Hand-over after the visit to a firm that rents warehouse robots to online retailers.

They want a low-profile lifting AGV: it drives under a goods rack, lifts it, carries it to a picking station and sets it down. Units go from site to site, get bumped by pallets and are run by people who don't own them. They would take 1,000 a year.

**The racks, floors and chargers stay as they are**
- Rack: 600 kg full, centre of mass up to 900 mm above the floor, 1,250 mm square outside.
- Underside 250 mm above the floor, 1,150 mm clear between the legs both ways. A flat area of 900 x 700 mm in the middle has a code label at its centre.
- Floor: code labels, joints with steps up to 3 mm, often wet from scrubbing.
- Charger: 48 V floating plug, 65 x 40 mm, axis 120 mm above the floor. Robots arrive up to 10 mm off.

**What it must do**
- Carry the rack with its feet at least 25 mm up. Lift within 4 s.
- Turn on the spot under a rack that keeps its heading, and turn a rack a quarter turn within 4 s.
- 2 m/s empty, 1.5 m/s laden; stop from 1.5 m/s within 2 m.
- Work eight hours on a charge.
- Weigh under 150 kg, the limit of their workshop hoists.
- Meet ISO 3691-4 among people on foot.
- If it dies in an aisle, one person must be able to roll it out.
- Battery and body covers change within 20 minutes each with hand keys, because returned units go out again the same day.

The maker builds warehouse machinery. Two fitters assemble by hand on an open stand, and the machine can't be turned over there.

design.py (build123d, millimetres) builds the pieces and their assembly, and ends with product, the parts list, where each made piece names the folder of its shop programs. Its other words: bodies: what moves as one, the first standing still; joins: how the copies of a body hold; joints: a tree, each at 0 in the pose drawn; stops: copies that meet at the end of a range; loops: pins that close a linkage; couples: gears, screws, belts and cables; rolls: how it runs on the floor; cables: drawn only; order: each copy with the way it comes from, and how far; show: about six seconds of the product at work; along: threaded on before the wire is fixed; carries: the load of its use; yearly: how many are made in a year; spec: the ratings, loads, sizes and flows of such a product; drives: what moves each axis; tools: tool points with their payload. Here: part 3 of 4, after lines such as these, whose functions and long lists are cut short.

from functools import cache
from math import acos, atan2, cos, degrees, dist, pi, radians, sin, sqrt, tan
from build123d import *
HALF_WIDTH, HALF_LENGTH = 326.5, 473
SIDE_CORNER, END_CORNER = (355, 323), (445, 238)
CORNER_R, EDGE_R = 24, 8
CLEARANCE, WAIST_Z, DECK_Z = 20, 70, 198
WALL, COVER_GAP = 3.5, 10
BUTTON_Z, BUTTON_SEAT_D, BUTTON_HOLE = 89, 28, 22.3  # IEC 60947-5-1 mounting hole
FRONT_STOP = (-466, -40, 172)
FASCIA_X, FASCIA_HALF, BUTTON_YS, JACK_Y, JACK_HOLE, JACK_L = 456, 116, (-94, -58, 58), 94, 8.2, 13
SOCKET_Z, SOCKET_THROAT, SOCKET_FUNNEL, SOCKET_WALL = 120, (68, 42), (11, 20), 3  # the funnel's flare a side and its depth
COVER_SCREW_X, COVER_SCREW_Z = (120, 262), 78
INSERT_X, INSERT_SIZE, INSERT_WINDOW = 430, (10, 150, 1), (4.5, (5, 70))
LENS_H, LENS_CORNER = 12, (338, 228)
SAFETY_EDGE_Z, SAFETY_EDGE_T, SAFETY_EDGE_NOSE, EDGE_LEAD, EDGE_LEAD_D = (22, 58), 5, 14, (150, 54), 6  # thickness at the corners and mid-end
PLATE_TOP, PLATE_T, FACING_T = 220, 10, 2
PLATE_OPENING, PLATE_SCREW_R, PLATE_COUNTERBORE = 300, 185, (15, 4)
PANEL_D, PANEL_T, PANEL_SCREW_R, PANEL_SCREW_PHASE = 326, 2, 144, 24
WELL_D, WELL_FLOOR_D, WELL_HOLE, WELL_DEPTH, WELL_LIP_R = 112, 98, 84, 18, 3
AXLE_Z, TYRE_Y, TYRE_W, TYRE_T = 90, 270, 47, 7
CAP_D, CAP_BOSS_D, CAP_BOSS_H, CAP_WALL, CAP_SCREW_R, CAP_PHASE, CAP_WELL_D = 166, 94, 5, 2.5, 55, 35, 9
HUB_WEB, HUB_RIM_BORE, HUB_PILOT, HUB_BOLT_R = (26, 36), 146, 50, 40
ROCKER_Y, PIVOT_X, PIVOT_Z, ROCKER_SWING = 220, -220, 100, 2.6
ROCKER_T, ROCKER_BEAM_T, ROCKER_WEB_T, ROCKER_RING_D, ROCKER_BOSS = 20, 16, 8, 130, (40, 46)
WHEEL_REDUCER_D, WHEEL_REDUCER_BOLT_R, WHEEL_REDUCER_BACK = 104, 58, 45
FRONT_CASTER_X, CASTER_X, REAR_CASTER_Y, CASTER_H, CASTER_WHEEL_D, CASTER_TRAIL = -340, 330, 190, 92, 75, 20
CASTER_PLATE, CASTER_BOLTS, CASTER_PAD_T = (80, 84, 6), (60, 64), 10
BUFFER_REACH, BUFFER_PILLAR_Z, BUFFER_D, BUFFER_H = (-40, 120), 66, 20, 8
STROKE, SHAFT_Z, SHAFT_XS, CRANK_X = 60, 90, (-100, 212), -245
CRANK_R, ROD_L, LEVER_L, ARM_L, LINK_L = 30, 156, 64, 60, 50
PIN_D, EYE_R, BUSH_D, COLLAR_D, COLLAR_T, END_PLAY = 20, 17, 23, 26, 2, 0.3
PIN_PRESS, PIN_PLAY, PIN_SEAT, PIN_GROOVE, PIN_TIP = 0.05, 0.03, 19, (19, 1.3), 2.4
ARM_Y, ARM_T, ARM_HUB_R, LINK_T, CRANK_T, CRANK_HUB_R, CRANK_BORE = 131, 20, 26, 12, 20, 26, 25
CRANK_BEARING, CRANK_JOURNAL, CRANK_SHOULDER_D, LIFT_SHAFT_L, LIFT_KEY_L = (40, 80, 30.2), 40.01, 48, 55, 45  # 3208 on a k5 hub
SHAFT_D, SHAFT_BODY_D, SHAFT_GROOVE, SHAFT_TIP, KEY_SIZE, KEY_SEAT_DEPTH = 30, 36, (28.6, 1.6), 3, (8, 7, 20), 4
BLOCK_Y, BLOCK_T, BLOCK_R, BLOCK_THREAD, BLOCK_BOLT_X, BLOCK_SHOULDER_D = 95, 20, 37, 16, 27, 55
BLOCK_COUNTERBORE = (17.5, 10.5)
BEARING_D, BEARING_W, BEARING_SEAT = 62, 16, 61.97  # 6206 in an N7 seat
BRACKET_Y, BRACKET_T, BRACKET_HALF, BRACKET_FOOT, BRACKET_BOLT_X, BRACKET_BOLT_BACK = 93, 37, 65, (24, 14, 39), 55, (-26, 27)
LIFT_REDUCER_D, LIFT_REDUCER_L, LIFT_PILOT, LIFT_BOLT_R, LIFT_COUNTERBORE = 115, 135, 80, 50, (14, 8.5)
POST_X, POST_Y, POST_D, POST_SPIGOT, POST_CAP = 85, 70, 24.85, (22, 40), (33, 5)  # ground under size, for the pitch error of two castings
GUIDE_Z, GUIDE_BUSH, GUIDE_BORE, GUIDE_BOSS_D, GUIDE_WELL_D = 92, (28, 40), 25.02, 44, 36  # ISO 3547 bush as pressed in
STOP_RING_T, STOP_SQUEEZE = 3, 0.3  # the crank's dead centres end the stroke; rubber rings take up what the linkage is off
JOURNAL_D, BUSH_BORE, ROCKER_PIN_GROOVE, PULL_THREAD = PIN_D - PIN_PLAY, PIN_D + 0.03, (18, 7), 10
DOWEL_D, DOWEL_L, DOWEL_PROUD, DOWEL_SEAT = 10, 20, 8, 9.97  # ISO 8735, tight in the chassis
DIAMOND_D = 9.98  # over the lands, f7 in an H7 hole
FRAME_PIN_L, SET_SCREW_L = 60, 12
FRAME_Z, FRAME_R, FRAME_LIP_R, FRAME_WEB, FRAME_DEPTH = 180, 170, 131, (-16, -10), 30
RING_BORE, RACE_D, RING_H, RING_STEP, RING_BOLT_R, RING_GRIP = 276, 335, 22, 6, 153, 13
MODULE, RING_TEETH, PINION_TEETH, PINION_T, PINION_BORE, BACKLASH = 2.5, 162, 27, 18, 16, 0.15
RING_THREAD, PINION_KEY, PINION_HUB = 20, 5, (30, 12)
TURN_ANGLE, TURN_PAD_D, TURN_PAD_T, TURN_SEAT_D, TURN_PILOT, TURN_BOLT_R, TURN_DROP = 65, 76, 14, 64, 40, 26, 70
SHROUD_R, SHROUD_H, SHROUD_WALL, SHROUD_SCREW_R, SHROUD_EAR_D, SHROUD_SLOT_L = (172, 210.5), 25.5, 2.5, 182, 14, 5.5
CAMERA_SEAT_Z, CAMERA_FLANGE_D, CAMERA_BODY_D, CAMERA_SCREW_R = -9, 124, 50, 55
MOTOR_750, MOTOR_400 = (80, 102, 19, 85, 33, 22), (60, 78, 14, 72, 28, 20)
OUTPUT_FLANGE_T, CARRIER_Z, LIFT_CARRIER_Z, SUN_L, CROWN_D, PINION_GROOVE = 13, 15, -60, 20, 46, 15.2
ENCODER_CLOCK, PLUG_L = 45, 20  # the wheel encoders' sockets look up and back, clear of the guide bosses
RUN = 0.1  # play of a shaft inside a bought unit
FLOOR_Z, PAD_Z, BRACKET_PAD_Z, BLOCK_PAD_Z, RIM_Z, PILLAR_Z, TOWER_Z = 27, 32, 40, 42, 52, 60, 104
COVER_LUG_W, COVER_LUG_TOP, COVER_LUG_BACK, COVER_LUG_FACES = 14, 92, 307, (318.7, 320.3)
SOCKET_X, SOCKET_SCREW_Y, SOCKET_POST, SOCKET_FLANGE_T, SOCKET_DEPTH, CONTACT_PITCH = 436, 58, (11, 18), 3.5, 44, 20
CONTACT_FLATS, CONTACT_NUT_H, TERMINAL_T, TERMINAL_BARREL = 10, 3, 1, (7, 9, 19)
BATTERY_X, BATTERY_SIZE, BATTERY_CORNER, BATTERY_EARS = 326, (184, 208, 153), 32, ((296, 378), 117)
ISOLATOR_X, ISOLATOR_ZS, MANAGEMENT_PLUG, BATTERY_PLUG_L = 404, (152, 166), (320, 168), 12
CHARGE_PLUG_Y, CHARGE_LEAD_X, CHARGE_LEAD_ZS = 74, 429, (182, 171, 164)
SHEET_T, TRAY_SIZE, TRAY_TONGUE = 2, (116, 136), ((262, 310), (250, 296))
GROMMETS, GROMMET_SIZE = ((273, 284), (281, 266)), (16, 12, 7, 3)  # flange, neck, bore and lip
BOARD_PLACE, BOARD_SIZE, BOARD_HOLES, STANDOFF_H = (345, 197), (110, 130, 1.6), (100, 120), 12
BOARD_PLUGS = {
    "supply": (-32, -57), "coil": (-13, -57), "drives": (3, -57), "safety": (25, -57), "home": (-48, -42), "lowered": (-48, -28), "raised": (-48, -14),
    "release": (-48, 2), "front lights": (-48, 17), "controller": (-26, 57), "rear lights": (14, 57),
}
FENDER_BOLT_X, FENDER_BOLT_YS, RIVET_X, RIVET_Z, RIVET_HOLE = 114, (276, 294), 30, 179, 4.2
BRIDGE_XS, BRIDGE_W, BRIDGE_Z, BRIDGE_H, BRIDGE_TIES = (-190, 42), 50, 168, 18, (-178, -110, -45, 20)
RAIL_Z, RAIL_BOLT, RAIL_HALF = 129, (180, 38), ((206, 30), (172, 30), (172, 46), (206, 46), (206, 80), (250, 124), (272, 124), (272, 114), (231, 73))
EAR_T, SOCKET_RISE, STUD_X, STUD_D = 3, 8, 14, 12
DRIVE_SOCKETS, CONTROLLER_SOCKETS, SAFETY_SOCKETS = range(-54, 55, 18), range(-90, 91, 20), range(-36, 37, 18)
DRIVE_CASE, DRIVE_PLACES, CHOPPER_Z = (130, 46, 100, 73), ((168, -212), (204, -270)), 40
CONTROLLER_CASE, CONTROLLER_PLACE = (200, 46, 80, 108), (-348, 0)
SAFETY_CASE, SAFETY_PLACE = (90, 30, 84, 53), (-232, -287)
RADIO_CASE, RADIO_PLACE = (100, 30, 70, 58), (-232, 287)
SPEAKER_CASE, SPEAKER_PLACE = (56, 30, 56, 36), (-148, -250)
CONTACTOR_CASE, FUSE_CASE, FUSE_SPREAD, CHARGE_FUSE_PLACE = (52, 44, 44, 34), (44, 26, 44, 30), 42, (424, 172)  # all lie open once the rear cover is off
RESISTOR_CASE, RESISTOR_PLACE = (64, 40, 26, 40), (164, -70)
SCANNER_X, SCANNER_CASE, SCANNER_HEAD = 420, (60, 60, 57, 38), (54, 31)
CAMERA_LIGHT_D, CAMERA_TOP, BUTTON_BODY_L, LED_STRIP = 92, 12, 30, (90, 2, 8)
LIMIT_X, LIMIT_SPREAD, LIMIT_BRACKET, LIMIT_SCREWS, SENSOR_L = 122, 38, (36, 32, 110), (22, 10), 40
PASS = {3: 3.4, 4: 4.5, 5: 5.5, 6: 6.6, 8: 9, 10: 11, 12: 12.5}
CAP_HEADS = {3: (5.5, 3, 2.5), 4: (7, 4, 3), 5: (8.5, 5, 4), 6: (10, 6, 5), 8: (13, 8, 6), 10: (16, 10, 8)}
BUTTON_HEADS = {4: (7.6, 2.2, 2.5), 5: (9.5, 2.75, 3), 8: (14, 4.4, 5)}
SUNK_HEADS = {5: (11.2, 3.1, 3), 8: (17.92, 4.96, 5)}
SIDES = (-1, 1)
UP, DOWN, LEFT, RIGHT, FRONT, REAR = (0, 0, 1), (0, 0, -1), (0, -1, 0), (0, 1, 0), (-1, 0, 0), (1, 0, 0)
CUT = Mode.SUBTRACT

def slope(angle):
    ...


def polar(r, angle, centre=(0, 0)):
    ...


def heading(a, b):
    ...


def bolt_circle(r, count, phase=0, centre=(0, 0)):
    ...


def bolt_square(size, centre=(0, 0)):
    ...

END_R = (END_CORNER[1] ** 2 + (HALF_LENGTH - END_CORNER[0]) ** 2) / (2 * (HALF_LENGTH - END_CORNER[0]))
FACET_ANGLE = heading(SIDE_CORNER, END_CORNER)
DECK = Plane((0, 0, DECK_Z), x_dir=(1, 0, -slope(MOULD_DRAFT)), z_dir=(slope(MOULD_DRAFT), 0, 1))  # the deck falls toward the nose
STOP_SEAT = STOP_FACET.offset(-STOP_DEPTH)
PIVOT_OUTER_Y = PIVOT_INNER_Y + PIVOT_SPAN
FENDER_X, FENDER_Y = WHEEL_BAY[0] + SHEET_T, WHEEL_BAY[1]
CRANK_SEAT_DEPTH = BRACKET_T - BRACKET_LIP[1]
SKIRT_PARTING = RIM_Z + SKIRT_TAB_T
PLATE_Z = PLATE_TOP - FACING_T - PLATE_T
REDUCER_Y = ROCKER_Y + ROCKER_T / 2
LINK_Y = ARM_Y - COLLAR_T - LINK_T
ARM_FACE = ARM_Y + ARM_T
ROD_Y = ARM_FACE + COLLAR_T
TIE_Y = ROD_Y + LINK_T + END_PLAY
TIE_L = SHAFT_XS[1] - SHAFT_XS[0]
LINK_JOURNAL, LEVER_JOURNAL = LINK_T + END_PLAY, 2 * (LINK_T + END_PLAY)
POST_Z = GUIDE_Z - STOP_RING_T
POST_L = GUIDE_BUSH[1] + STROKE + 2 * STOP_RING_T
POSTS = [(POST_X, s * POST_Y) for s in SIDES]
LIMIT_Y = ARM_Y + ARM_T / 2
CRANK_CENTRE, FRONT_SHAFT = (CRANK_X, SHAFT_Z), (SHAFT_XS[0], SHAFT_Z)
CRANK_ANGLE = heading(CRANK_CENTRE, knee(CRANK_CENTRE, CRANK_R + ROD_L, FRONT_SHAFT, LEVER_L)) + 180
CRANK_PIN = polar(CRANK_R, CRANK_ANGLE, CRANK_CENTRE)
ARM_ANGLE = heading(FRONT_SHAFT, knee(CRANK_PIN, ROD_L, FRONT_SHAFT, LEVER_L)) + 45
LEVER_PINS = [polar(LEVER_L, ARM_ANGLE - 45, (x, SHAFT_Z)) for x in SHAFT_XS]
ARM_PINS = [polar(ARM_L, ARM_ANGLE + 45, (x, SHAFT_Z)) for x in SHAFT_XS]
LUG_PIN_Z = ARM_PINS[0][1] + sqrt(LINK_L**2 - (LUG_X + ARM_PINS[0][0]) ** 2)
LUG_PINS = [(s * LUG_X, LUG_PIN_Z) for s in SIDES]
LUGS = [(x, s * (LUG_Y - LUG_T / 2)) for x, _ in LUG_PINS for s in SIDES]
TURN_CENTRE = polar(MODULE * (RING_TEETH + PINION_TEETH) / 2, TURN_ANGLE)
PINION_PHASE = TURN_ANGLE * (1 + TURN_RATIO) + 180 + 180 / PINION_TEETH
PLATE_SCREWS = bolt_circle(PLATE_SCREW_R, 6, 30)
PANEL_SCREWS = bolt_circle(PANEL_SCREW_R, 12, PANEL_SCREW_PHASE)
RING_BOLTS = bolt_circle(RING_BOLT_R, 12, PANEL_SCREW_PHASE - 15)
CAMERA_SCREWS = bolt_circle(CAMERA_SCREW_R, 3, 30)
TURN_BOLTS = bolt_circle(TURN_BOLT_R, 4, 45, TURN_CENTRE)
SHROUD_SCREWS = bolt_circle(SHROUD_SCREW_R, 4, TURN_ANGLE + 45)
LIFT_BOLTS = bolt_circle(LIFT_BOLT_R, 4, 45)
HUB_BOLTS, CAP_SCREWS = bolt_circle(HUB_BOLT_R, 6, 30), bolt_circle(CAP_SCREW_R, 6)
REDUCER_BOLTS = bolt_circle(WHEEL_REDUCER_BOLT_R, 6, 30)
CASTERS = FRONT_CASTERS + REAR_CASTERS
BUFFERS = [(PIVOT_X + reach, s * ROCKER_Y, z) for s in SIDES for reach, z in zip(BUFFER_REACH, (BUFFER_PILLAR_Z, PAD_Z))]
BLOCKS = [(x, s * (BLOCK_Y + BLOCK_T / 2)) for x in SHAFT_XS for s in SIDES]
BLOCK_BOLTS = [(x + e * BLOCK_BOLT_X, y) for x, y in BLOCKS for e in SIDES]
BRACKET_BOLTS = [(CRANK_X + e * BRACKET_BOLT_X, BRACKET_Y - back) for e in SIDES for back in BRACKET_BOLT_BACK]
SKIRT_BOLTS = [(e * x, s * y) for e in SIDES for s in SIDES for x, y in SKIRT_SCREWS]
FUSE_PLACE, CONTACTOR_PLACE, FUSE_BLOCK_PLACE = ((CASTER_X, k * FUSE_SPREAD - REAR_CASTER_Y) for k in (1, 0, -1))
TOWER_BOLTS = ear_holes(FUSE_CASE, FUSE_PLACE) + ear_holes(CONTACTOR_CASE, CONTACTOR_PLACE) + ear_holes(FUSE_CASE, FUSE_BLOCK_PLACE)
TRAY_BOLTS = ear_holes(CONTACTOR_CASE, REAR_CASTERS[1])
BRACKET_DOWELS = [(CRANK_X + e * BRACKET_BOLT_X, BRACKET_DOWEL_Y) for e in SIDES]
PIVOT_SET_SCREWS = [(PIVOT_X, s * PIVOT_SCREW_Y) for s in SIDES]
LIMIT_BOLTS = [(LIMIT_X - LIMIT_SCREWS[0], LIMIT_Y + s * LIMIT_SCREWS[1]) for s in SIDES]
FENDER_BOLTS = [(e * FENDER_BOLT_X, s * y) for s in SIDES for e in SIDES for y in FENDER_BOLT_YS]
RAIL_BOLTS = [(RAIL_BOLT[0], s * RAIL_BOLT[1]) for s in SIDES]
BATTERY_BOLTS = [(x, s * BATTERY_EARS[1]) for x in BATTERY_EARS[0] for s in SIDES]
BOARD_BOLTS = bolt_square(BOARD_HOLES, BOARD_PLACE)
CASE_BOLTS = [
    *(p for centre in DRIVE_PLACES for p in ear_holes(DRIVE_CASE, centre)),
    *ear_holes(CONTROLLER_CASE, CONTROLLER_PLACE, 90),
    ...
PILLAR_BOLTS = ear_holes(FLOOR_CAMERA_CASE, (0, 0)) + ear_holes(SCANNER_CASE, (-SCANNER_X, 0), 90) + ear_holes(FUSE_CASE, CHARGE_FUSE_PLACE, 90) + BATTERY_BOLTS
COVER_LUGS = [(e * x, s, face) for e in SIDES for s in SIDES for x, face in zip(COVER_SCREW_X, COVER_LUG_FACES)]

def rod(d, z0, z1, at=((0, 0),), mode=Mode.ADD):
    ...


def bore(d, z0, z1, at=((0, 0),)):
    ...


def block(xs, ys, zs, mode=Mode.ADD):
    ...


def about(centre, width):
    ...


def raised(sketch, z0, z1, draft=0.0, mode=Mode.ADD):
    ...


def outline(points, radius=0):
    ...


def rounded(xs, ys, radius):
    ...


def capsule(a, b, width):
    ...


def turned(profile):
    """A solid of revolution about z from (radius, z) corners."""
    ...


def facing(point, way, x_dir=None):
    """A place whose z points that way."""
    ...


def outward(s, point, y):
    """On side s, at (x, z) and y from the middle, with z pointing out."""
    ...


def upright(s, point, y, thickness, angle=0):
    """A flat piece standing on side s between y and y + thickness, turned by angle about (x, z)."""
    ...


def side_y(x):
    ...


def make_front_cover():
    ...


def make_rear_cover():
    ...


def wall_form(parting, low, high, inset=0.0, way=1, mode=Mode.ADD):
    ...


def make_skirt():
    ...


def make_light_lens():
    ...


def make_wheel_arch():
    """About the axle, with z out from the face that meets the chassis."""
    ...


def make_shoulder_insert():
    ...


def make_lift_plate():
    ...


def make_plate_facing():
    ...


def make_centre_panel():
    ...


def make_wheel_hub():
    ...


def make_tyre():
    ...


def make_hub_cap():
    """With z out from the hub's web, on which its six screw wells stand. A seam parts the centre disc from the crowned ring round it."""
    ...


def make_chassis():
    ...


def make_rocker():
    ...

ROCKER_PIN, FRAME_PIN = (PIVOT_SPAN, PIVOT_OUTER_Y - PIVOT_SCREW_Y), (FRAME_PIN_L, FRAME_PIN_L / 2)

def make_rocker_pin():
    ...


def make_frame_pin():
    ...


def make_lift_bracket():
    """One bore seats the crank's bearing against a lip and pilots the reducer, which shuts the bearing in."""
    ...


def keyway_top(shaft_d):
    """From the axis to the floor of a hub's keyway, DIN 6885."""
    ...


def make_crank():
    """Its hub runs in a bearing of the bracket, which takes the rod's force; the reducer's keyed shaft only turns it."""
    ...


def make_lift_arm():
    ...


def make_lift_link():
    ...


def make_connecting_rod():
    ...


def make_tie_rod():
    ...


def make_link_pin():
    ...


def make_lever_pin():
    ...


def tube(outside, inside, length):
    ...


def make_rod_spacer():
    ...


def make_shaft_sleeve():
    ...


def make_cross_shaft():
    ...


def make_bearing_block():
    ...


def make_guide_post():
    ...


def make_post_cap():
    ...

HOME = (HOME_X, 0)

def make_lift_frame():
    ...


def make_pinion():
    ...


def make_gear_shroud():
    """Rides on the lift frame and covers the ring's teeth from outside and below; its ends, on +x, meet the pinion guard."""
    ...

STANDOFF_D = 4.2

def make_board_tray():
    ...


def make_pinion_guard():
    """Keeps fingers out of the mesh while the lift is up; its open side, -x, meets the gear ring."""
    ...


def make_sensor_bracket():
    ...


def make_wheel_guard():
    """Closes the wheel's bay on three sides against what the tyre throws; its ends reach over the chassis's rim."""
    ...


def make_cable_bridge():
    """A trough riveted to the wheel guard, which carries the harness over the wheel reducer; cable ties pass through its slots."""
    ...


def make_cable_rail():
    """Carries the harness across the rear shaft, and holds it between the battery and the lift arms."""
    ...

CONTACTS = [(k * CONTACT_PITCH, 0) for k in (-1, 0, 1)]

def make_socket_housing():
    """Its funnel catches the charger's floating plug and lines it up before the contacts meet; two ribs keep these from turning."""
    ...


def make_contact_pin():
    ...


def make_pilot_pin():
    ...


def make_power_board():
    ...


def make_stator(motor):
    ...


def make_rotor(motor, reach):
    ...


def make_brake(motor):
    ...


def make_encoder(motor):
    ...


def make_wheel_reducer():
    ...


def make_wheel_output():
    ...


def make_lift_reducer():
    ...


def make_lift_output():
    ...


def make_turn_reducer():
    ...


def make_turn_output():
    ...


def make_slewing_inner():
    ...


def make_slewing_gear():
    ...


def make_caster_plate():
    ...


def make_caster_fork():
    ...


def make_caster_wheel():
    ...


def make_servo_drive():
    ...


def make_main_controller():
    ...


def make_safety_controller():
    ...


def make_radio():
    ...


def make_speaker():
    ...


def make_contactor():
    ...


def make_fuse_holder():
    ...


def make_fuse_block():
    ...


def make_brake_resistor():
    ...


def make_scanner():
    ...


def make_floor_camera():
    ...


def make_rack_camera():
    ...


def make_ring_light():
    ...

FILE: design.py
def make_battery():
    x, y, height = BATTERY_SIZE[0] / 2, BATTERY_SIZE[1] / 2, BATTERY_SIZE[2]
    half, ear_z = [(-x, y - BATTERY_CORNER), (BATTERY_CORNER - x, y), (x, y)], PILLAR_Z - PAD_Z
    ears = [(ear_x - BATTERY_X, ear_y) for ear_x, ear_y in BATTERY_BOLTS]
    with BuildPart() as battery:
        raised(outline(half + [(u, -v) for u, v in half[::-1]], 6), 0, height)
        for a, b in zip(ears[::2], ears[1::2]):
            raised(capsule(a, b, 16), ear_z, ear_z + EAR_T)
        bore(PASS[5], ear_z, ear_z + EAR_T, ears)
        raised(rounded((-10, 40), about(0, 130), 6), height - 8, height, mode=CUT)
        block(about(0, 12), about(0, 130), (height - 6, height - 1))  # folding handle
        block(about(ISOLATOR_X - BATTERY_X, 18), (-y - BATTERY_PLUG_L, 0), about(sum(ISOLATOR_ZS) / 2 - PAD_Z, 36))  # discharge plug, pulled to isolate the pack
        block(about(MANAGEMENT_PLUG[0] - BATTERY_X, 18), (0, y + BATTERY_PLUG_L), about(MANAGEMENT_PLUG[1] - PAD_Z, 12))
        block((0, x + 18), (CHARGE_PLUG_Y, CHARGE_PLUG_Y + 22), about(CHARGE_LEAD_ZS[2] - PAD_Z, 24))  # charging plug
    return battery.part


def make_proximity_sensor():
    with BuildPart() as sensor:
        rod(12, -SENSOR_L, 0)
    return sensor.part


def make_stop_button():
    with BuildPart() as button:
        turned([(0, -BUTTON_BODY_L), (11, -BUTTON_BODY_L), (11, 0), (13.5, 0), (13.5, 2), (8, 3), (8, 7), (13, 7), (13, 12), (10, 14.5), (0, 15.5)])
    return button.part


def make_push_button():
    with BuildPart() as button:
        turned([(0, -BUTTON_BODY_L), (11, -BUTTON_BODY_L), (11, 0), (13, 0), (12, 2), (9, 2), (9, 3.5), (0, 3.5)])
    return button.part


def make_led_strip():
    with BuildPart() as strip:
        block(about(0, LED_STRIP[0]), (-LED_STRIP[1], 0), about(0, LED_STRIP[2]))
    return strip.part


def make_safety_edge():
    """Runs under the lenses from side to side, round both corners, and stands ahead of the stop button."""
    with BuildSketch(mode=Mode.PRIVATE) as face:
        with BuildLine():
            for s in SIDES:
                Polyline((0, 0), (0, s * HALF_WIDTH), *((x, s * y) for x, y in (SIDE_CORNER, END_CORNER)))
            ThreePointArc(END_CORNER, (HALF_LENGTH + SAFETY_EDGE_NOSE - SAFETY_EDGE_T, 0), (END_CORNER[0], -END_CORNER[1]))
        make_face()
        offset(amount=SAFETY_EDGE_T, kind=Kind.INTERSECTION)
        fillet([v for v in face.vertices() if v.X > 1], CORNER_R + SAFETY_EDGE_T)
    with BuildPart() as edge:
        raised(face.sketch, *SAFETY_EDGE_Z)
        fillet([e for e in edge.edges().filter_by(Plane.XY) if e.center().X > 1], SAFETY_EDGE_T - 1)
        wall_form(SKIRT_PARTING, CLEARANCE, WAIST_Z, mode=CUT)
        split(bisect_by=Plane.YZ.offset(LENS_CORNER[0]))
    return edge.part


def make_rescue_jack():
    with BuildPart() as jack:
        turned([(0, -JACK_L), (3.25, -JACK_L), (3.25, -8), (4, -8), (4, 0), (5, 0), (5, 2), (2.85, 2), (2.85, -9), (1, -9), (1, 0), (0, 0)])
    return jack.part


# Standard parts
def hex_socket(key, top, depth):
    raised(outline(bolt_circle(key / sqrt(3), 6)), top - depth, top, mode=CUT)


@cache
def make_cap_screw(size, length):
    head, height, key = CAP_HEADS[size]
    with BuildPart() as screw:
        turned([(0, -length), (size / 2, -length), (size / 2, 0), (head / 2, 0), (head / 2, 0.9 * height), (0.45 * head, height), (0, height)])
        hex_socket(key, height, 0.55 * height)
    return screw.part


@cache
def make_button_screw(size, length):
    head, height, key = BUTTON_HEADS[size]
    with BuildPart() as screw:
        turned([(0, -length), (size / 2, -length), (size / 2, 0), (head / 2, 0), (head / 2, 0.15 * height), (0.41 * head, 0.6 * height), (0.23 * head, height), (0, height)])
        hex_socket(key, height, 0.6 * height)
    return screw.part


@cache
def make_sunk_screw(size, length):
    head, height, key = SUNK_HEADS[size]
    with BuildPart() as screw:
        turned([(0, -length), (size / 2, -length), (size / 2, -height), (head / 2, 0), (0, 0)])
        hex_socket(key, 0, 0.6 * height)
    return screw.part


def make_set_screw(length):
    with BuildPart() as screw:
        rod(6, -length, 0)
        hex_socket(3, 0, 3)
    return screw.part


def make_nut(size, flats, height):
    with BuildPart() as nut:
        raised(outline(bolt_circle(flats / sqrt(3), 6)), 0, height)
        bore(size, 0, height)
    return nut.part


def make_circlip(groove, back, lug, thickness):
    """DIN 471: the ring narrows from its back to the two lugs."""
    r, lugs = groove / 2, [polar(groove / 2 + lug / 2, 180 + s * degrees((lug / 2 + 1) / (groove / 2 + lug / 2))) for s in SIDES]
    with BuildPart() as clip:
        rod(groove + 1.5 * back, 0, thickness, [(back / 4, 0)])
        rod(lug + 0.4, 0, thickness, lugs)
        bore(groove, 0, thickness)
        bore(lug / 2, 0, thickness, lugs)
        block((-2 * r, 0), about(0, 2), (0, thickness), CUT)
    return clip.part


def make_key():
    with BuildPart() as key:
        block((0, KEY_SIZE[1]), about(0, KEY_SIZE[0]), (0, KEY_SIZE[2]))
    return key.part


def make_dowel(relieved=False):
    """Relieved, its free end is a diamond that locates along x only."""
    r = DOWEL_D / 2
    with BuildPart() as dowel:
        turned([(3, 0), (r, 0), (r, DOWEL_L - 2), (r - 0.5, DOWEL_L), (0, DOWEL_L), (0, PULL_THREAD), (3, PULL_THREAD)])
        if relieved:
            with BuildSketch(Plane.XY.offset(DOWEL_L)):
                Circle(DOWEL_D)
                Circle(DIAMOND_D / 2, mode=CUT)
            extrude(amount=-DOWEL_PROUD, mode=CUT)
            for s in SIDES:
                raised(outline([(-r, s * 1.5), (0, s * (r - 1)), (r, s * 1.5), (r, s * 2 * r), (-r, s * 2 * r)]), DOWEL_L - DOWEL_PROUD, DOWEL_L, mode=CUT)
    return dowel.part


def make_rivet():
    with BuildPart() as rivet:
        head = [(2, 0), (3.5, 0), (3, 1.1), (1.8, 2), (0, 2.4)]
        turned([(r, -2 * SHEET_T - z) for r, z in head[::-1]] + head)
    return rivet.part


def make_grommet():
    flange, neck, hole, lip = GROMMET_SIZE
    with BuildPart() as grommet:
        for z in (-lip, SHEET_T):
            rod(flange, z, z + lip)
        rod(neck, 0, SHEET_T)
        bore(hole, -lip, SHEET_T + lip)
    return grommet.part


def make_ring_terminal():
    barrel, start, end = TERMINAL_BARREL
    with BuildPart() as terminal:
        rod(11, 0, TERMINAL_T)
        block(about(0, barrel - 1), (0, start + 2), (0, TERMINAL_T))
        with Locations(facing((0, 0, barrel / 2 + 0.2), (0, 1, 0))):
            rod(barrel, start, end)
        bore(6.4, 0, TERMINAL_T)
    return terminal.part


def make_buffer():
    with BuildPart() as buffer:
        rod(BUFFER_D, 0, BUFFER_H)
        rod(6, -10, 0)
    return buffer.part


# Places of the sub-assemblies; of each pair the left one comes first
AXLE = (0, AXLE_Z)
REDUCERS = [outward(s, AXLE, REDUCER_Y) for s in SIDES]
WHEEL_MOTORS = [place * Pos(0, 0, -WHEEL_REDUCER_BACK) for place in REDUCERS]
WHEEL_ENCODERS = [place * Rot(0, 0, -s * ENCODER_CLOCK) for s, place in zip(SIDES, WHEEL_MOTORS)]
WHEELS = [outward(s, AXLE, TYRE_Y) * Rot(0, 0, CAP_PHASE) for s in SIDES]
PIVOT = (PIVOT_X, PIVOT_Z)
LIFT_DRIVE = facing((CRANK_X, BRACKET_Y, SHAFT_Z), (0, 1, 0), (-1, 0, 0))
LIFT_MOTOR = outward(1, CRANK_CENTRE, BRACKET_Y - LIFT_REDUCER_L) * Rot(0, 0, -90)
CRANK = upright(1, CRANK_CENTRE, ARM_FACE - CRANK_T, CRANK_T, CRANK_ANGLE - 180)
SHAFTS = [(x, SHAFT_Z) for x in SHAFT_XS]
ARMS = [upright(s, shaft, ARM_Y, ARM_T, ARM_ANGLE) for shaft in SHAFTS for s in SIDES]
LINKS = [upright(s, a, LINK_Y, LINK_T, heading(a, b)) for a, b in zip(ARM_PINS, LUG_PINS) for s in SIDES]
CONNECTING_ROD = upright(1, CRANK_PIN, ROD_Y, LINK_T, heading(CRANK_PIN, LEVER_PINS[0]))
TIE_RODS = [upright(s, LEVER_PINS[0], TIE_Y, LINK_T) for s in SIDES]
LINK_PIN_PLACES = [*(outward(-s, p, -ARM_Y) for p in ARM_PINS for s in SIDES), outward(1, CRANK_PIN, ARM_FACE)]
CRANK_BEARING_PLACE = LIFT_DRIVE * Pos(0, 0, CRANK_SEAT_DEPTH - CRANK_BEARING[2])
LEVER_PIN_PLACES = [outward(s, p, ARM_FACE) for p in LEVER_PINS for s in SIDES]
TURN_DRIVE = Pos(*TURN_CENTRE, FRAME_Z - TURN_PAD_T)
TURN_MOTOR = TURN_DRIVE * facing((MOTOR_400[0] / 2, 0, -TURN_DROP), (-1, 0, 0))
ENDS = [Rot(0, 0, 180), Rot(0, 0, 0)]
CORNERS = [end * Pos(0, 0, WAIST_Z - LENS_H / 2) * flip for end in ENDS for flip in (Rot(0, 0, 0), Rot(180, 0, 0))]
LED_PLACE = Pos(*SIDE_CORNER) * Rot(0, 0, FACET_ANGLE) * Pos(dist(SIDE_CORNER, END_CORNER) / 2, -WALL)
SOCKET = facing((SOCKET_X, 0, SOCKET_Z), (1, 0, 0))
TERMINALS = [SOCKET * facing((*p, -CONTACT_NUT_H), DOWN, FRONT) for p in CONTACTS]
STOP_BUTTONS = [facing(FRONT_STOP, FRONT), Location(STOP_SEAT)]
*PUSH_BUTTONS, JACK = [facing((-FASCIA_X, y, BUTTON_Z), FRONT) for y in (*BUTTON_YS, JACK_Y)]
LIMIT_SENSORS = [facing((LIMIT_X, LIMIT_Y, SHAFT_Z + e * LIMIT_SPREAD), (1, 0, 0)) for e in SIDES]
LIMIT_REACH, HOME_GAP = 18, 2
CAMERA = Pos(0, 0, FRAME_Z + CAMERA_SEAT_Z)
PANEL_Z = FRAME_Z + RING_H + PANEL_T
HOME_SENSOR = Pos(*HOME, FRAME_Z + RING_STEP - HOME_GAP)
BATTERY, BOARD = Pos(BATTERY_X, 0, PAD_Z), Pos(*BOARD_PLACE, TOWER_Z + STANDOFF_H)
DRIVES = [Pos(*p, PAD_Z) for p in DRIVE_PLACES]
RADIO, SPEAKER, SAFETY, RESISTOR = (Pos(*p, PAD_Z) for p in (RADIO_PLACE, SPEAKER_PLACE, SAFETY_PLACE, RESISTOR_PLACE))
FUSE, CONTACTOR, FUSE_BLOCK = (Pos(*p, TOWER_Z) for p in (FUSE_PLACE, CONTACTOR_PLACE, FUSE_BLOCK_PLACE))
CONTROLLER, CHARGE_FUSE = Pos(*CONTROLLER_PLACE, PAD_Z) * Rot(0, 0, 90), Pos(*CHARGE_FUSE_PLACE, PILLAR_Z) * Rot(0, 0, 90)
SCANNER, FLOOR_CAMERA = Pos(-SCANNER_X, 0, PILLAR_Z) * Rot(0, 0, 90), Pos(0, 0, PILLAR_Z)

if __name__ == "__main__":
    rocker, rocker_pin, rocker_bush, buffer = make_rocker(), make_rocker_pin(), tube(BUSH_D, BUSH_BORE, 20), make_buffer()
    hub, tyre, hub_cap = make_wheel_hub(), make_tyre(), make_hub_cap()
    wheel_reducer, wheel_output, wheel_rotor = make_wheel_reducer(), make_wheel_output(), make_rotor(MOTOR_750, WHEEL_REDUCER_BACK + CARRIER_Z + SUN_L)
    stator, brake, encoder = make_stator(MOTOR_750), make_brake(MOTOR_750), make_encoder(MOTOR_750)
    caster_plate, caster_fork, caster_wheel = make_caster_plate(), make_caster_fork(), make_caster_wheel()
    shaft, bearing_block, sleeve, arm, key = make_cross_shaft(), make_bearing_block(), make_shaft_sleeve(), make_lift_arm(), make_key()
    outer_ring, inner_ring = tube(BEARING_D, 40 + RUN, BEARING_W), tube(40, SHAFT_D, BEARING_W)
    link, tie_rod, link_bush, spacer = make_lift_link(), make_tie_rod(), tube(BUSH_D, BUSH_BORE, LINK_T), make_rod_spacer()
    link_pin, lever_pin, frame_pin, stop_ring = make_link_pin(), make_lever_pin(), make_frame_pin(), tube(POST_CAP[0], 25.5, STOP_RING_T)
    dowel, diamond_dowel, wheel_guard, rivet, grommet = make_dowel(), make_dowel(relieved=True), make_wheel_guard(), make_rivet(), make_grommet()
    pin_clip, shaft_clip = make_circlip(PIN_GROOVE[0], 2.6, 3.8, 1.2), make_circlip(SHAFT_GROOVE[0], 3.5, 4.8, 1.5)
    post, post_cap, guide_bush = make_guide_post(), make_post_cap(), tube(GUIDE_BUSH[0], GUIDE_BORE, GUIDE_BUSH[1])
    skirt, arch, lens, insert = make_skirt(), make_wheel_arch(), make_light_lens(), make_shoulder_insert()
    led_strip, safety_edge, stop_button, push_button = make_led_strip(), make_safety_edge(), make_stop_button(), make_push_button()
    servo_drive, sensor, contact, bridge = make_servo_drive(), make_proximity_sensor(), make_contact_pin(), make_cable_bridge()
    sensor_nut, button_nut, contact_nut, standoff = make_nut(12, 18, 6), make_nut(22, 25, 4), make_nut(6, 10, CONTACT_NUT_H), tube(STANDOFF_D, 3, STANDOFF_H)
    pivot_screw, terminal, fuse_holder = make_set_screw(SET_SCREW_L), make_ring_terminal(), make_fuse_holder()

    assembly = Compound(children=[
        Location() * make_chassis(),  # Chassis-1
        *[Pos(*p) * buffer for p in BUFFERS],  # Rocker buffer
        *[upright(s, AXLE, ROCKER_Y, 0) * rocker for s in SIDES],  # Rocker
        *[outward(s, PIVOT, ROCKER_Y + y) * rocker_bush for s in SIDES for y in (-ROCKER_BOSS[1] / 2, ROCKER_BOSS[1] / 2 - 20)],  # Rocker bush
        *[outward(s, PIVOT, PIVOT_OUTER_Y) * rocker_pin for s in SIDES],  # Rocker pin
        *[Pos(*p, PIVOT_Z + ROCKER_PIN_GROOVE[0] / 2 + SET_SCREW_L) * pivot_screw for p in PIVOT_SET_SCREWS],  # Pivot set screw
        *[Pos(*p) * caster_plate for p in CASTERS],  # Caster plate
        *[Pos(*p) * caster_fork for p in CASTERS],  # Caster fork
        *[outward(1, (x + CASTER_TRAIL, CASTER_WHEEL_D / 2), y) * caster_wheel for x, y in CASTERS],  # Caster wheel
        *[facing((*p, CASTER_H - CASTER_PLATE[2]), DOWN) * make_cap_screw(8, 16) for c in CASTERS for p in bolt_square(CASTER_BOLTS, c)],  # Caster screw
        *[place * wheel_reducer for place in REDUCERS],  # Wheel reducer
        *[place * Rot(0, 0, CAP_PHASE) * wheel_output for place in REDUCERS],  # Wheel output
        *[place * stator for place in WHEEL_MOTORS],  # Wheel stator
        *[place * wheel_rotor for place in WHEEL_MOTORS],  # Wheel rotor
        *[place * brake for place in WHEEL_MOTORS],  # Wheel brake
        *[place * encoder for place in WHEEL_ENCODERS],  # Wheel encoder
        *[place * Pos(*p, 10) * make_cap_screw(6, 25) for place in REDUCERS for p in REDUCER_BOLTS],  # Wheel reducer screw
        *[place * hub for place in WHEELS],  # Wheel hub
        *[place * tyre for place in WHEELS],  # Tyre
        *[place * Pos(*p, HUB_WEB[1]) * make_cap_screw(8, 20) for place in WHEELS for p in HUB_BOLTS],  # Wheel screw
        *[place * Pos(0, 0, HUB_WEB[1]) * hub_cap for place in WHEELS],  # Hub cap
        *[place * Pos(*p, HUB_WEB[1] + CAP_WALL) * make_cap_screw(4, 10) for place in WHEELS for p in CAP_SCREWS],  # Hub cap screw
        LIFT_DRIVE * make_lift_bracket(),  # Lift bracket-1
        *[facing((*p, CLEARANCE), DOWN) * make_sunk_screw(8, 30) for p in BRACKET_BOLTS],  # Lift bracket screw
        *[Pos(*p, z + DOWEL_PROUD - DOWEL_L) * dowel for places, z in ((BLOCKS[1::2], BLOCK_PAD_Z), (BRACKET_DOWELS[1:], BRACKET_PAD_Z)) for p in places],  # Dowel
        *[Pos(*p, BLOCK_PAD_Z + DOWEL_PROUD - DOWEL_L) * diamond_dowel for p in BLOCKS[::2]],  # Diamond dowel
        Pos(*BRACKET_DOWELS[0], BRACKET_PAD_Z + DOWEL_PROUD - DOWEL_L) * Rot(0, 0, 90) * diamond_dowel,  # Diamond dowel-3
        CRANK_BEARING_PLACE * tube(CRANK_BEARING[1], 52 + RUN, CRANK_BEARING[2]),  # Crank bearing outer ring-1
        CRANK_BEARING_PLACE * tube(52, CRANK_BEARING[0], CRANK_BEARING[2]),  # Crank bearing inner ring-1
        LIFT_DRIVE * make_lift_reducer(),  # Lift reducer-1
        LIFT_DRIVE * Rot(0, 0, -CRANK_ANGLE) * make_lift_output(),  # Lift output-1
        LIFT_MOTOR * stator,  # Lift stator-1
        LIFT_MOTOR * make_rotor(MOTOR_750, LIFT_REDUCER_L + LIFT_CARRIER_Z + SUN_L),  # Lift rotor-1
        LIFT_MOTOR * brake,  # Lift brake-1
        LIFT_MOTOR * encoder,  # Lift encoder-1
        *[LIFT_DRIVE * Pos(*p, BRACKET_T - LIFT_COUNTERBORE[1]) * make_cap_screw(8, 45) for p in LIFT_BOLTS],  # Lift reducer screw
        CRANK * make_crank(),  # Crank-1
        CRANK * facing((keyway_top(CRANK_BORE) - 0.3 + 8, 0, CRANK_T / 2), (1, 0, 0)) * make_set_screw(8),  # Crank set screw-1
        CONNECTING_ROD * make_connecting_rod(),  # Connecting rod-1
        *[CONNECTING_ROD * Pos(x, 0) * link_bush for x in (0, ROD_L)],  # Rod bush
        *[upright(1, p, 0, 0, ARM_ANGLE) * shaft for p in SHAFTS],  # Cross shaft
        *[facing((x, s * BLOCK_Y, SHAFT_Z), (0, s, 0), (-s, 0, 0)) * bearing_block for x in SHAFT_XS for s in SIDES],  # Bearing block
        *[facing((*p, CLEARANCE + BLOCK_COUNTERBORE[1]), DOWN) * make_cap_screw(10, 25) for p in BLOCK_BOLTS],  # Block screw
        *[outward(s, p, BLOCK_Y) * outer_ring for p in SHAFTS for s in SIDES],  # Bearing outer ring
        *[outward(s, p, BLOCK_Y) * inner_ring for p in SHAFTS for s in SIDES],  # Bearing inner ring
        *[outward(s, p, BLOCK_Y + BEARING_W) * sleeve for p in SHAFTS for s in SIDES],  # Shaft sleeve
        *[place * arm for place in ARMS],  # Lift arm
        *[place * Pos(SHAFT_D / 2 - KEY_SEAT_DEPTH, 0) * key for place in ARMS],  # Arm key
        *[outward(s, p, ARM_FACE) * Rot(0, 0, 180) * shaft_clip for p in SHAFTS for s in SIDES],  # Shaft circlip
        *[place * link_pin for place in LINK_PIN_PLACES],  # Link pin
        *[place * Pos(0, 0, COLLAR_T + LINK_JOURNAL) * pin_clip for place in LINK_PIN_PLACES],  # Link circlip
        *[place * lever_pin for place in LEVER_PIN_PLACES],  # Lever pin
        *[place * Pos(0, 0, COLLAR_T + LEVER_JOURNAL) * pin_clip for place in LEVER_PIN_PLACES],  # Lever circlip
        *[LEVER_PIN_PLACES[k] * Pos(0, 0, COLLAR_T) * spacer for k in (0, 2, 3)],  # Rod spacer
        *[place * tie_rod for place in TIE_RODS],  # Tie rod
        *[place * Pos(x, 0) * link_bush for place in TIE_RODS for x in (0, TIE_L)],  # Tie bush
        *[place * link for place in LINKS],  # Lift link
        *[place * Pos(x, 0) * link_bush for place in LINKS for x in (0, LINK_L)],  # Link bush
        *[Pos(*p, POST_Z) * post for p in POSTS],  # Guide post
        *[Pos(*p, z) * stop_ring for z in (POST_Z, POST_Z + POST_L - STOP_RING_T) for p in POSTS],  # Stop ring
        *[Pos(*p, POST_Z + POST_L) * post_cap for p in POSTS],  # Post cap
        *[Pos(*p, POST_Z + POST_L + POST_CAP[1]) * make_sunk_screw(5, 16) for p in POSTS],  # Post screw
        *[Pos(*p, GUIDE_Z) * guide_bush for p in POSTS],  # Guide bush
        Pos(0, 0, FRAME_Z) * make_lift_frame(),  # Lift frame-1

        *[facing((x, y - FRAME_PIN[1], LUG_PIN_Z), LEFT) * frame_pin for x, y in LUGS],  # Frame pin
        *[Pos(*p, LUG_PIN_Z + ROCKER_PIN_GROOVE[0] / 2 + SET_SCREW_L) * pivot_screw for p in LUGS],  # Frame set screw
        Pos(0, 0, FRAME_Z) * Rot(0, 0, TURN_ANGLE) * make_gear_shroud(),  # Gear shroud-1
        *[Pos(*p, FRAME_Z + SHROUD_WALL) * make_button_screw(4, 12) for p in SHROUD_SCREWS],  # Shroud screw
        Pos(0, 0, FRAME_Z) * make_slewing_inner(),  # Slewing inner ring-1
        Pos(0, 0, FRAME_Z) * make_slewing_gear(),  # Slewing gear ring-1
        *[Pos(*p, FRAME_Z + RING_GRIP) * make_cap_screw(8, 30) for p in RING_BOLTS],  # Slewing ring screw
        TURN_DRIVE * make_turn_reducer(),  # Turn reducer-1
        TURN_DRIVE * Rot(0, 0, PINION_PHASE) * make_turn_output(),  # Turn output-1
        TURN_MOTOR * make_stator(MOTOR_400),  # Turn stator-1
        TURN_MOTOR * make_rotor(MOTOR_400, MOTOR_400[0] / 2),  # Turn rotor-1
        TURN_MOTOR * make_brake(MOTOR_400),  # Turn brake-1
        TURN_MOTOR * make_encoder(MOTOR_400),  # Turn encoder-1
        Pos(*TURN_CENTRE, FRAME_Z) * Rot(0, 0, TURN_ANGLE) * make_pinion_guard(),  # Pinion guard-1
        *[Pos(*p, FRAME_Z + SHEET_T) * make_button_screw(5, 25) for p in TURN_BOLTS],  # Turn reducer screw
        Pos(*TURN_CENTRE, FRAME_Z + RING_STEP - PINION_HUB[1]) * Rot(0, 0, PINION_PHASE) * make_pinion(),  # Pinion-1
        Pos(*TURN_CENTRE, FRAME_Z + RING_STEP + PINION_T) * make_circlip(PINION_GROOVE, 2.2, 3.5, 1),  # Pinion circlip-1
        CAMERA * make_rack_camera(),  # Rack camera-1
        CAMERA * make_ring_light(),  # Ring light-1
        *[CAMERA * Pos(*p, EAR_T) * make_cap_screw(4, 10) for p in CAMERA_SCREWS],  # Camera screw
        Pos(0, 0, PANEL_Z - WELL_DEPTH) * make_centre_panel(),  # Centre panel-1
        *[Pos(*p, PANEL_Z) * make_button_screw(4, 8) for p in PANEL_SCREWS],  # Panel screw
        Pos(0, 0, PLATE_Z) * make_lift_plate(),  # Lift plate-1
        Pos(0, 0, PLATE_Z + PLATE_T) * make_plate_facing(),  # Plate facing-1
        *[Pos(*p, PLATE_Z + PLATE_T - PLATE_COUNTERBORE[1]) * make_button_screw(8, 20) for p in PLATE_SCREWS],  # Plate screw
        Pos(LIMIT_X, LIMIT_Y, PAD_Z) * make_sensor_bracket(),  # Sensor bracket-1
        *[place * Pos(0, 0, LIMIT_REACH) * sensor for place in LIMIT_SENSORS],  # Limit sensor
        HOME_SENSOR * sensor,  # Home sensor-1
        *[place * Pos(0, 0, z) * sensor_nut for z in (-6, SHEET_T) for place in LIMIT_SENSORS],  # Sensor nut
        facing((*HOME, FRAME_Z - TURN_PAD_T), DOWN) * sensor_nut,  # Sensor nut-5
        BATTERY * make_battery(),  # Battery-1
        Pos(*BOARD_PLACE, TOWER_Z) * make_board_tray(),  # Board tray-1
        *[Pos(*p, TOWER_Z) * grommet for p in GROMMETS],  # Grommet
        *[Pos(*p, TOWER_Z) * standoff for p in BOARD_BOLTS],  # Standoff
        BOARD * make_power_board(),  # Power board-1
        *[Pos(*p, TOWER_Z + STANDOFF_H + BOARD_SIZE[2]) * make_cap_screw(3, 8) for p in BOARD_BOLTS],  # Board screw
        *[place * servo_drive for place in DRIVES],  # Servo drive
        CONTROLLER * make_main_controller(),  # Main controller-1
        SAFETY * make_safety_controller(),  # Safety controller-1
        RADIO * make_radio(),  # Radio-1
        SPEAKER * make_speaker(),  # Speaker-1
        CONTACTOR * make_contactor(),  # Contactor-1
        FUSE * fuse_holder,  # Main fuse-1
        CHARGE_FUSE * fuse_holder,  # Charge fuse-1
        RESISTOR * make_brake_resistor(),  # Brake resistor-1
        FUSE_BLOCK * make_fuse_block(),  # Control fuses-1
        SCANNER * make_scanner(),  # Laser scanner-1
        FLOOR_CAMERA * make_floor_camera(),  # Floor camera-1
        *[Pos(*p, z + EAR_T) * make_cap_screw(5, 12) for places, z in ((TOWER_BOLTS, TOWER_Z), (CASE_BOLTS, PAD_Z), (PILLAR_BOLTS, PILLAR_Z)) for p in places],  # Case screw
        *[Pos(*p, PAD_Z + SHEET_T) * make_cap_screw(5, 12) for p in LIMIT_BOLTS],  # Sensor bracket screw
        *[Pos(*p, TOWER_Z + SHEET_T) * make_cap_screw(5, 12) for p in TRAY_BOLTS],  # Tray screw
        *[end * Pos(0, 0, PAD_Z) * wheel_guard for end in ENDS],  # Wheel guard
        *[Pos(*p, PAD_Z + SHEET_T) * make_cap_screw(5, 12) for p in FENDER_BOLTS],  # Wheel guard screw
        *[Pos(0, s * (FENDER_Y - BRIDGE_W / 2), BRIDGE_Z) * bridge for s in SIDES],  # Cable bridge
        *[outward(s, (e * RIVET_X, RIVET_Z), FENDER_Y + SHEET_T) * rivet for s in SIDES for e in SIDES],  # Bridge rivet
        Pos(0, 0, RAIL_Z) * make_cable_rail(),  # Cable rail-1
        *[Pos(*p, RAIL_Z + SHEET_T) * make_cap_screw(5, 12) for p in RAIL_BOLTS],  # Rail screw
        SOCKET * make_socket_housing(),  # Socket housing-1
        *[SOCKET * Pos(*p, SOCKET_FLANGE_T) * contact for p in CONTACTS[::2]],  # Contact pin
        SOCKET * Pos(*CONTACTS[1], SOCKET_FLANGE_T) * make_pilot_pin(),  # Pilot pin-1
        *[place * Pos(0, 0, z) * contact_nut for z in (-CONTACT_NUT_H, TERMINAL_T) for place in TERMINALS],  # Contact nut
        *[place * terminal for place in TERMINALS],  # Ring terminal
        *[SOCKET * Pos(s * SOCKET_SCREW_Y, 0, SOCKET_FLANGE_T) * make_cap_screw(5, 16) for s in SIDES],  # Socket screw
        *[facing((0, s * COVER_LUG_FACES[0], AXLE_Z), (0, s, 0), (-s, 0, 0)) * arch for s in SIDES],  # Wheel arch
        *[end * skirt for end in ENDS],  # Skirt
        *[Pos(*p, SKIRT_PARTING) * make_button_screw(4, 12) for p in SKIRT_BOLTS],  # Skirt screw
        *[end * safety_edge for end in ENDS],  # Safety edge
        *[corner * lens for corner in CORNERS],  # Light lens
        *[corner * LED_PLACE * led_strip for corner in CORNERS],  # LED strip
        ENDS[0] * make_front_cover(),  # Front cover-1
        ENDS[1] * make_rear_cover(),  # Rear cover-1
        *[outward(s, (x, COVER_SCREW_Z), side_y(x)) * make_button_screw(4, 16) for x, s, _ in COVER_LUGS],  # Cover screw
        *[end * Location(DECK) * Pos(INSERT_X, 0) * insert for end in ENDS],  # Shoulder insert
        *[place * stop_button for place in STOP_BUTTONS],  # Stop button
        *[place * push_button for place in PUSH_BUTTONS],  # Push button
        *[place * facing((0, 0, -WALL), DOWN) * button_nut for place in STOP_BUTTONS + PUSH_BUTTONS],  # Button nut
        JACK * make_rescue_jack(),  # Rescue jack-1
        JACK * facing((0, 0, -WALL), DOWN) * make_nut(8, 11, 2.5),  # Jack nut-1
    ])


# Harness
def port(place, point, way=UP, body="chassis"):
    """A terminal of the unit at that place: its body, where it is and the way its lead leaves."""
    spot = Plane(place * Location(Plane(point, z_dir=way)))
    return body, spot.origin, spot.z_dir


def top_port(place, case, x=0, y=0):
    return port(place, (x, y, case[2] + SOCKET_RISE))


def drive_port(number, socket, y=0):
    return top_port(DRIVES[number - 1], DRIVE_CASE, DRIVE_SOCKETS[socket], y)


def controller_port(socket, y=0):
    return top_port(CONTROLLER, CONTROLLER_CASE, CONTROLLER_SOCKETS[socket], y)


def safety_port(socket, row):
    return top_port(SAFETY, SAFETY_CASE, SAFETY_SOCKETS[socket], 6 * row)


def stud_port(place, end, angle):
    """A lug on one of a fuse holder's or the contactor's two studs, turned to that angle."""
    return port(place, (*polar(STUD_D / 2, angle, (end * STUD_X, 0)), FUSE_CASE[2] + SOCKET_RISE / 2), (*(round(v, 6) for v in polar(1, angle)), 0))


def board_port(plug, y=0):
    return port(BOARD * Pos(*BOARD_PLUGS[plug]), (0, y, BOARD_SIZE[2]))


def motor_port(place, motor, body="chassis"):
    return port(place, (motor[0] / 2 + 10, 0, 11 - motor[3]), REAR, body)


def encoder_port(place, motor, body="chassis"):
    return port(place, (motor[0] / 2 + 2, 0, 12 - sum(motor[3:])), REAR, body)


def battery_port(x, z, s):
    return port(Location(), (x, s * (BATTERY_SIZE[1] / 2 + BATTERY_PLUG_L), z), (0, s, 0))


def charge_port(z, s=-1):
    return port(Location(), (CHARGE_LEAD_X, CHARGE_PLUG_Y + 11 * (1 + s), z), (0, s, 0))


def light_port(corner, end):
    return port(CORNERS[corner] * LED_PLACE, (end * (LED_STRIP[0] / 2 - 7), -LED_STRIP[1], 0), LEFT)


def tail_port(place, length, body="chassis"):
    return port(place, (0, 0, -length), DOWN, body)


def edge_port(end):
    return port(end, (HALF_LENGTH - END_R + sqrt(END_R**2 - EDGE_LEAD[0] ** 2), *EDGE_LEAD), FRONT)


def cable(d, colour, start, end, *corners, plug=0, riding=1):
    """Straight runs with bends of three diameters. It leaves straight past its plug, and its first bends ride with the body it starts on."""
    def lead(terminal, toward, straight=0):
        _, point, way = terminal
        return point + way * max(3 * d + 1 + straight, (toward.Z - point.Z) * way.Z)

    corners = [Vector(corner) for corner in corners]
    path = [start[1], *([lead(start, corners[0], plug), *corners, lead(end, corners[-1])] if corners else []), end[1]]
    path = [point for point, following in zip(path, path[1:] + path[:1]) if (point - following).length > 1]
    through = [start]
    for k, (a, corner, b) in enumerate(zip(path, path[1:], path[2:])):
        before, after = (corner - a).normalized(), (b - corner).normalized()
        body, reach = start[0] if k < riding else "chassis", max(3 * d * slope(before.get_angle(after) / 2), 0.5)
        if before.get_angle(after) > 0.5:
            through += [(body, corner - before * reach, before), (body, corner + after * reach, after)]
    through.append((end[0], end[1], -end[2]))
    return {"d": d, "finish": f"{colour} rubber", "through": [[body, list(point), list(way)] for body, point, way in through]}


def on_rail(column, z, start):
    """From side start to the other, along the battery (column 0) or outside that (column 1)."""
    half = (((228, 74), (283, 130)), ((220, 78), (271, 129)))[column]
    return [(x, start * y, z) for x, y in half[::-1]] + [(x, -start * y, z) for x, y in half]


def on_bridge(y, d, layer=0):
    """Through a trough, from front to rear."""
    return along(y, BRIDGE_Z + SHEET_T + d / 2 + layer * d + 0.2, BRIDGE_XS[0] - 10, BRIDGE_XS[1] + 10)


def along(y, z, *xs):
    return [(x, y, z) for x in xs]


def service_loop(y, reach, z):
    """Slack in a front button's lead, so that the cover comes forward far enough to unplug it."""
    turn = reach - 26 * reach / abs(reach)
    return [(-413, (2 * y + reach) / 3, z), (-428, turn, z), (-428, reach, z), (-402, reach, z), (-402, turn, z), (-384, y, z), (-384, y, 136)]


def rolling_loop(terminal, grommet, z):
    """A lead of the turn motor hangs down to the floor and rises through its grommet; the loop rolls as the lift strokes."""
    _, point, _ = terminal
    return [(point.X, grommet[1], point.Z), (point.X, grommet[1], PAD_Z + 2), (*grommet, PAD_Z + 2), (*grommet, z)]


def right_lane(y, d, last_x, layer=0):
    """Along the right trough, under the pinion guard and outside the turn motor's loops."""
    z = BRIDGE_Z + 0.5 + d / 2 + layer * d
    return [*on_bridge(y, d, layer), (222 - y / 2, y + 16, z), *along(y + 55, z, 270 - y / 2, last_x)]


def over_reducer(y):
    return [(-300, y, 156), (-204, y, 156), (-174, y, 126)]


LINK_ANGLE = heading((-STUD_X, FUSE_SPREAD), (STUD_X, 0))
SCANNER_PORTS = [port(SCANNER, (3.5 * s, -SCANNER_CASE[1] / 2 - 7, SCANNER_CASE[2] - 8)) for s in SIDES]
LIMIT_PORTS = [tail_port(place, SENSOR_L - LIMIT_REACH) for place in LIMIT_SENSORS]
CONTACT_PORTS = [port(place, (0, TERMINAL_BARREL[2], TERMINAL_BARREL[0] / 2), RIGHT) for place in TERMINALS]
TURN_PORTS = motor_port(TURN_MOTOR, MOTOR_400, "lift"), encoder_port(TURN_MOTOR, MOTOR_400, "lift")
CHOPPER_PORT = port(DRIVES[0], (DRIVE_SOCKETS[0], DRIVE_CASE[1] / 2 + SOCKET_RISE, CHOPPER_Z), RIGHT)
RESUME_PORT, POWER_PORT, RELEASE_PORT = (tail_port(place, BUTTON_BODY_L) for place in PUSH_BUTTONS)
CABLES = {
    "battery to fuse": cable(8, "red", battery_port(ISOLATOR_X, ISOLATOR_ZS[0], -1), stud_port(FUSE, 1, 0), (ISOLATOR_X, FUSE_PLACE[1], ISOLATOR_ZS[0])),
    "fuse to contactor": cable(8, "red", stud_port(FUSE, -1, LINK_ANGLE), stud_port(CONTACTOR, 1, LINK_ANGLE + 180)),
    "contactor inlet to control fuse": cable(8, "red", stud_port(CONTACTOR, 1, -90), stud_port(FUSE_BLOCK, 1, 90)),
    "contactor outlet to precharge fuse": cable(8, "red", stud_port(CONTACTOR, -1, -90), stud_port(FUSE_BLOCK, -1, 90)),
    "contactor outlet to drive 1": cable(8, "red", stud_port(FUSE_BLOCK, -1, 180), drive_port(1, 5, 5), (268, -228, 182)),
    "battery to drive 1": cable(8, "black", battery_port(ISOLATOR_X, ISOLATOR_ZS[1], -1), drive_port(1, 6, 5), (ISOLATOR_X, -207, ISOLATOR_ZS[1])),
    "drive link, plus": cable(8, "red", drive_port(1, 5, -5), drive_port(2, 5), (222, -243.5, 166)),
    "drive link, minus": cable(8, "black", drive_port(1, 6, -5), drive_port(2, 6), (240, -243.5, 166)),
    "brake resistor": cable(5, "orange", top_port(RESISTOR, RESISTOR_CASE, -24), CHOPPER_PORT, (138, -102, 82), (122, -108, 50), (114, -140, 50)),
    "charging plus": cable(5, "red", CONTACT_PORTS[0], top_port(CHARGE_FUSE, FUSE_CASE, STUD_X), (CHARGE_LEAD_X, 100, CHARGE_LEAD_ZS[0])),
    "charge fuse to battery": cable(5, "red", top_port(CHARGE_FUSE, FUSE_CASE, -STUD_X), charge_port(CHARGE_LEAD_ZS[2], 1), (CHARGE_LEAD_X, 125, CHARGE_LEAD_ZS[2])),
    "charging pilot": cable(3, "white", CONTACT_PORTS[1], charge_port(CHARGE_LEAD_ZS[1]), (CHARGE_LEAD_X, 45, CHARGE_LEAD_ZS[1])),
    "charging minus": cable(5, "black", CONTACT_PORTS[2], charge_port(CHARGE_LEAD_ZS[2]), (CHARGE_LEAD_X, 45, CHARGE_LEAD_ZS[2])),
    "left motor and brake": cable(8, "orange", motor_port(WHEEL_MOTORS[0], MOTOR_750, "left rocker"), drive_port(1, 2), (84, -204, 90), (84, -204, 172), plug=PLUG_L),
    "right motor and brake": cable(8, "orange", motor_port(WHEEL_MOTORS[1], MOTOR_750, "right rocker"), drive_port(1, 3), (116, 111, 90), (116, 60, 95), (116, -110, 95), (96, -192, 95), (96, -192, 172), (140, -192, 172), riding=2),
    "left encoder": cable(5, "green", encoder_port(WHEEL_ENCODERS[0], MOTOR_750, "left rocker"), drive_port(1, 0), (76, -20, 132), (125, -12, 100), (125, -110, 85), (74, -165, 72), (74, -214, 76), (74, -214, 157), plug=PLUG_L - 6),
    "right encoder": cable(5, "green", encoder_port(WHEEL_ENCODERS[1], MOTOR_750, "right rocker"), drive_port(1, 1), (76, 20, 132), (131, 10, 104), (131, -112, 80), (84, -165, 66), (84, -228, 66), (84, -228, 157), (112, -228, 157), plug=PLUG_L - 6),
    "lift motor and brake": cable(8, "orange", motor_port(LIFT_MOTOR, MOTOR_750), drive_port(2, 2), (CRANK_X, -247, 178), *on_bridge(-247, 8), (145, -247, 174)),
    "lift encoder": cable(5, "green", encoder_port(LIFT_MOTOR, MOTOR_750), drive_port(2, 0), (-256, -254, 168), *on_bridge(-254, 5), (115, -256, 170)),
    "turn motor and brake": cable(7, "orange", TURN_PORTS[0], drive_port(2, 3), *rolling_loop(TURN_PORTS[0], GROMMETS[0], 135), *on_rail(1, 135, 1), (276, -302, 135), (232, -302, 165), riding=2),
    "turn encoder": cable(5, "green", TURN_PORTS[1], drive_port(2, 1), *rolling_loop(TURN_PORTS[1], GROMMETS[1], 141.5), *on_rail(1, 141.5, 1), (271, -290, 142), (232, -290, 150), (190, -290, 156), riding=2),
    "board, plus and precharge": cable(5, "red", top_port(FUSE_BLOCK, FUSE_CASE), board_port("supply"), (296, -219, 174), (296, -219, 134), *on_rail(0, 134, -1)),
    "board, minus": cable(3, "black", battery_port(MANAGEMENT_PLUG[0] - 7, MANAGEMENT_PLUG[1], 1), board_port("supply", -4), (313, 136, MANAGEMENT_PLUG[1])),
    "contactor coil and mirror contact": cable(4, "grey", top_port(CONTACTOR, CONTACTOR_CASE), board_port("coil"), (292, -166, 172), (292, -166, 139), *on_rail(0, 139, -1), (293, 140, 146)),
    "drives' 24 V and brake release": cable(5, "grey", board_port("drives"), drive_port(1, 4, 8), (293, 140, 152), *on_rail(0, 144, 1), (279, -192, 150), (210, -192, 156)),
    "board to safety controller": cable(6, "yellow", safety_port(4, 1), board_port("safety"), (-226, -234, 150), *on_bridge(-234, 6), (110, -238, 150), (282, -243, 149), (282, -200, 157), *on_rail(0, 150, -1), (293, 140, 159)),
    "home sensor": cable(4, "grey", tail_port(HOME_SENSOR, SENSOR_L, "lift"), board_port("home"), (184, 24, 72), (184, 24, 147), (220, 46, 147), *on_rail(1, 147, -1)[2:], riding=0),
    "lowered sensor": cable(4, "grey", LIMIT_PORTS[0], board_port("lowered"), (87, 170, 56), (87, 196, 56), (140, 232, 30), (260, 232, 30), (260, 232, 156)),
    "raised sensor": cable(4, "grey", LIMIT_PORTS[1], board_port("raised"), (79, 141, 56), (80, 200, 56), (138, 240, 30), (264, 242, 30), (264, 242, 162)),
    "board to main controller": cable(7, "grey", controller_port(9), board_port("controller"), (-348, 170, 168), (-280, 253, 173), *right_lane(253, 7, 319)),
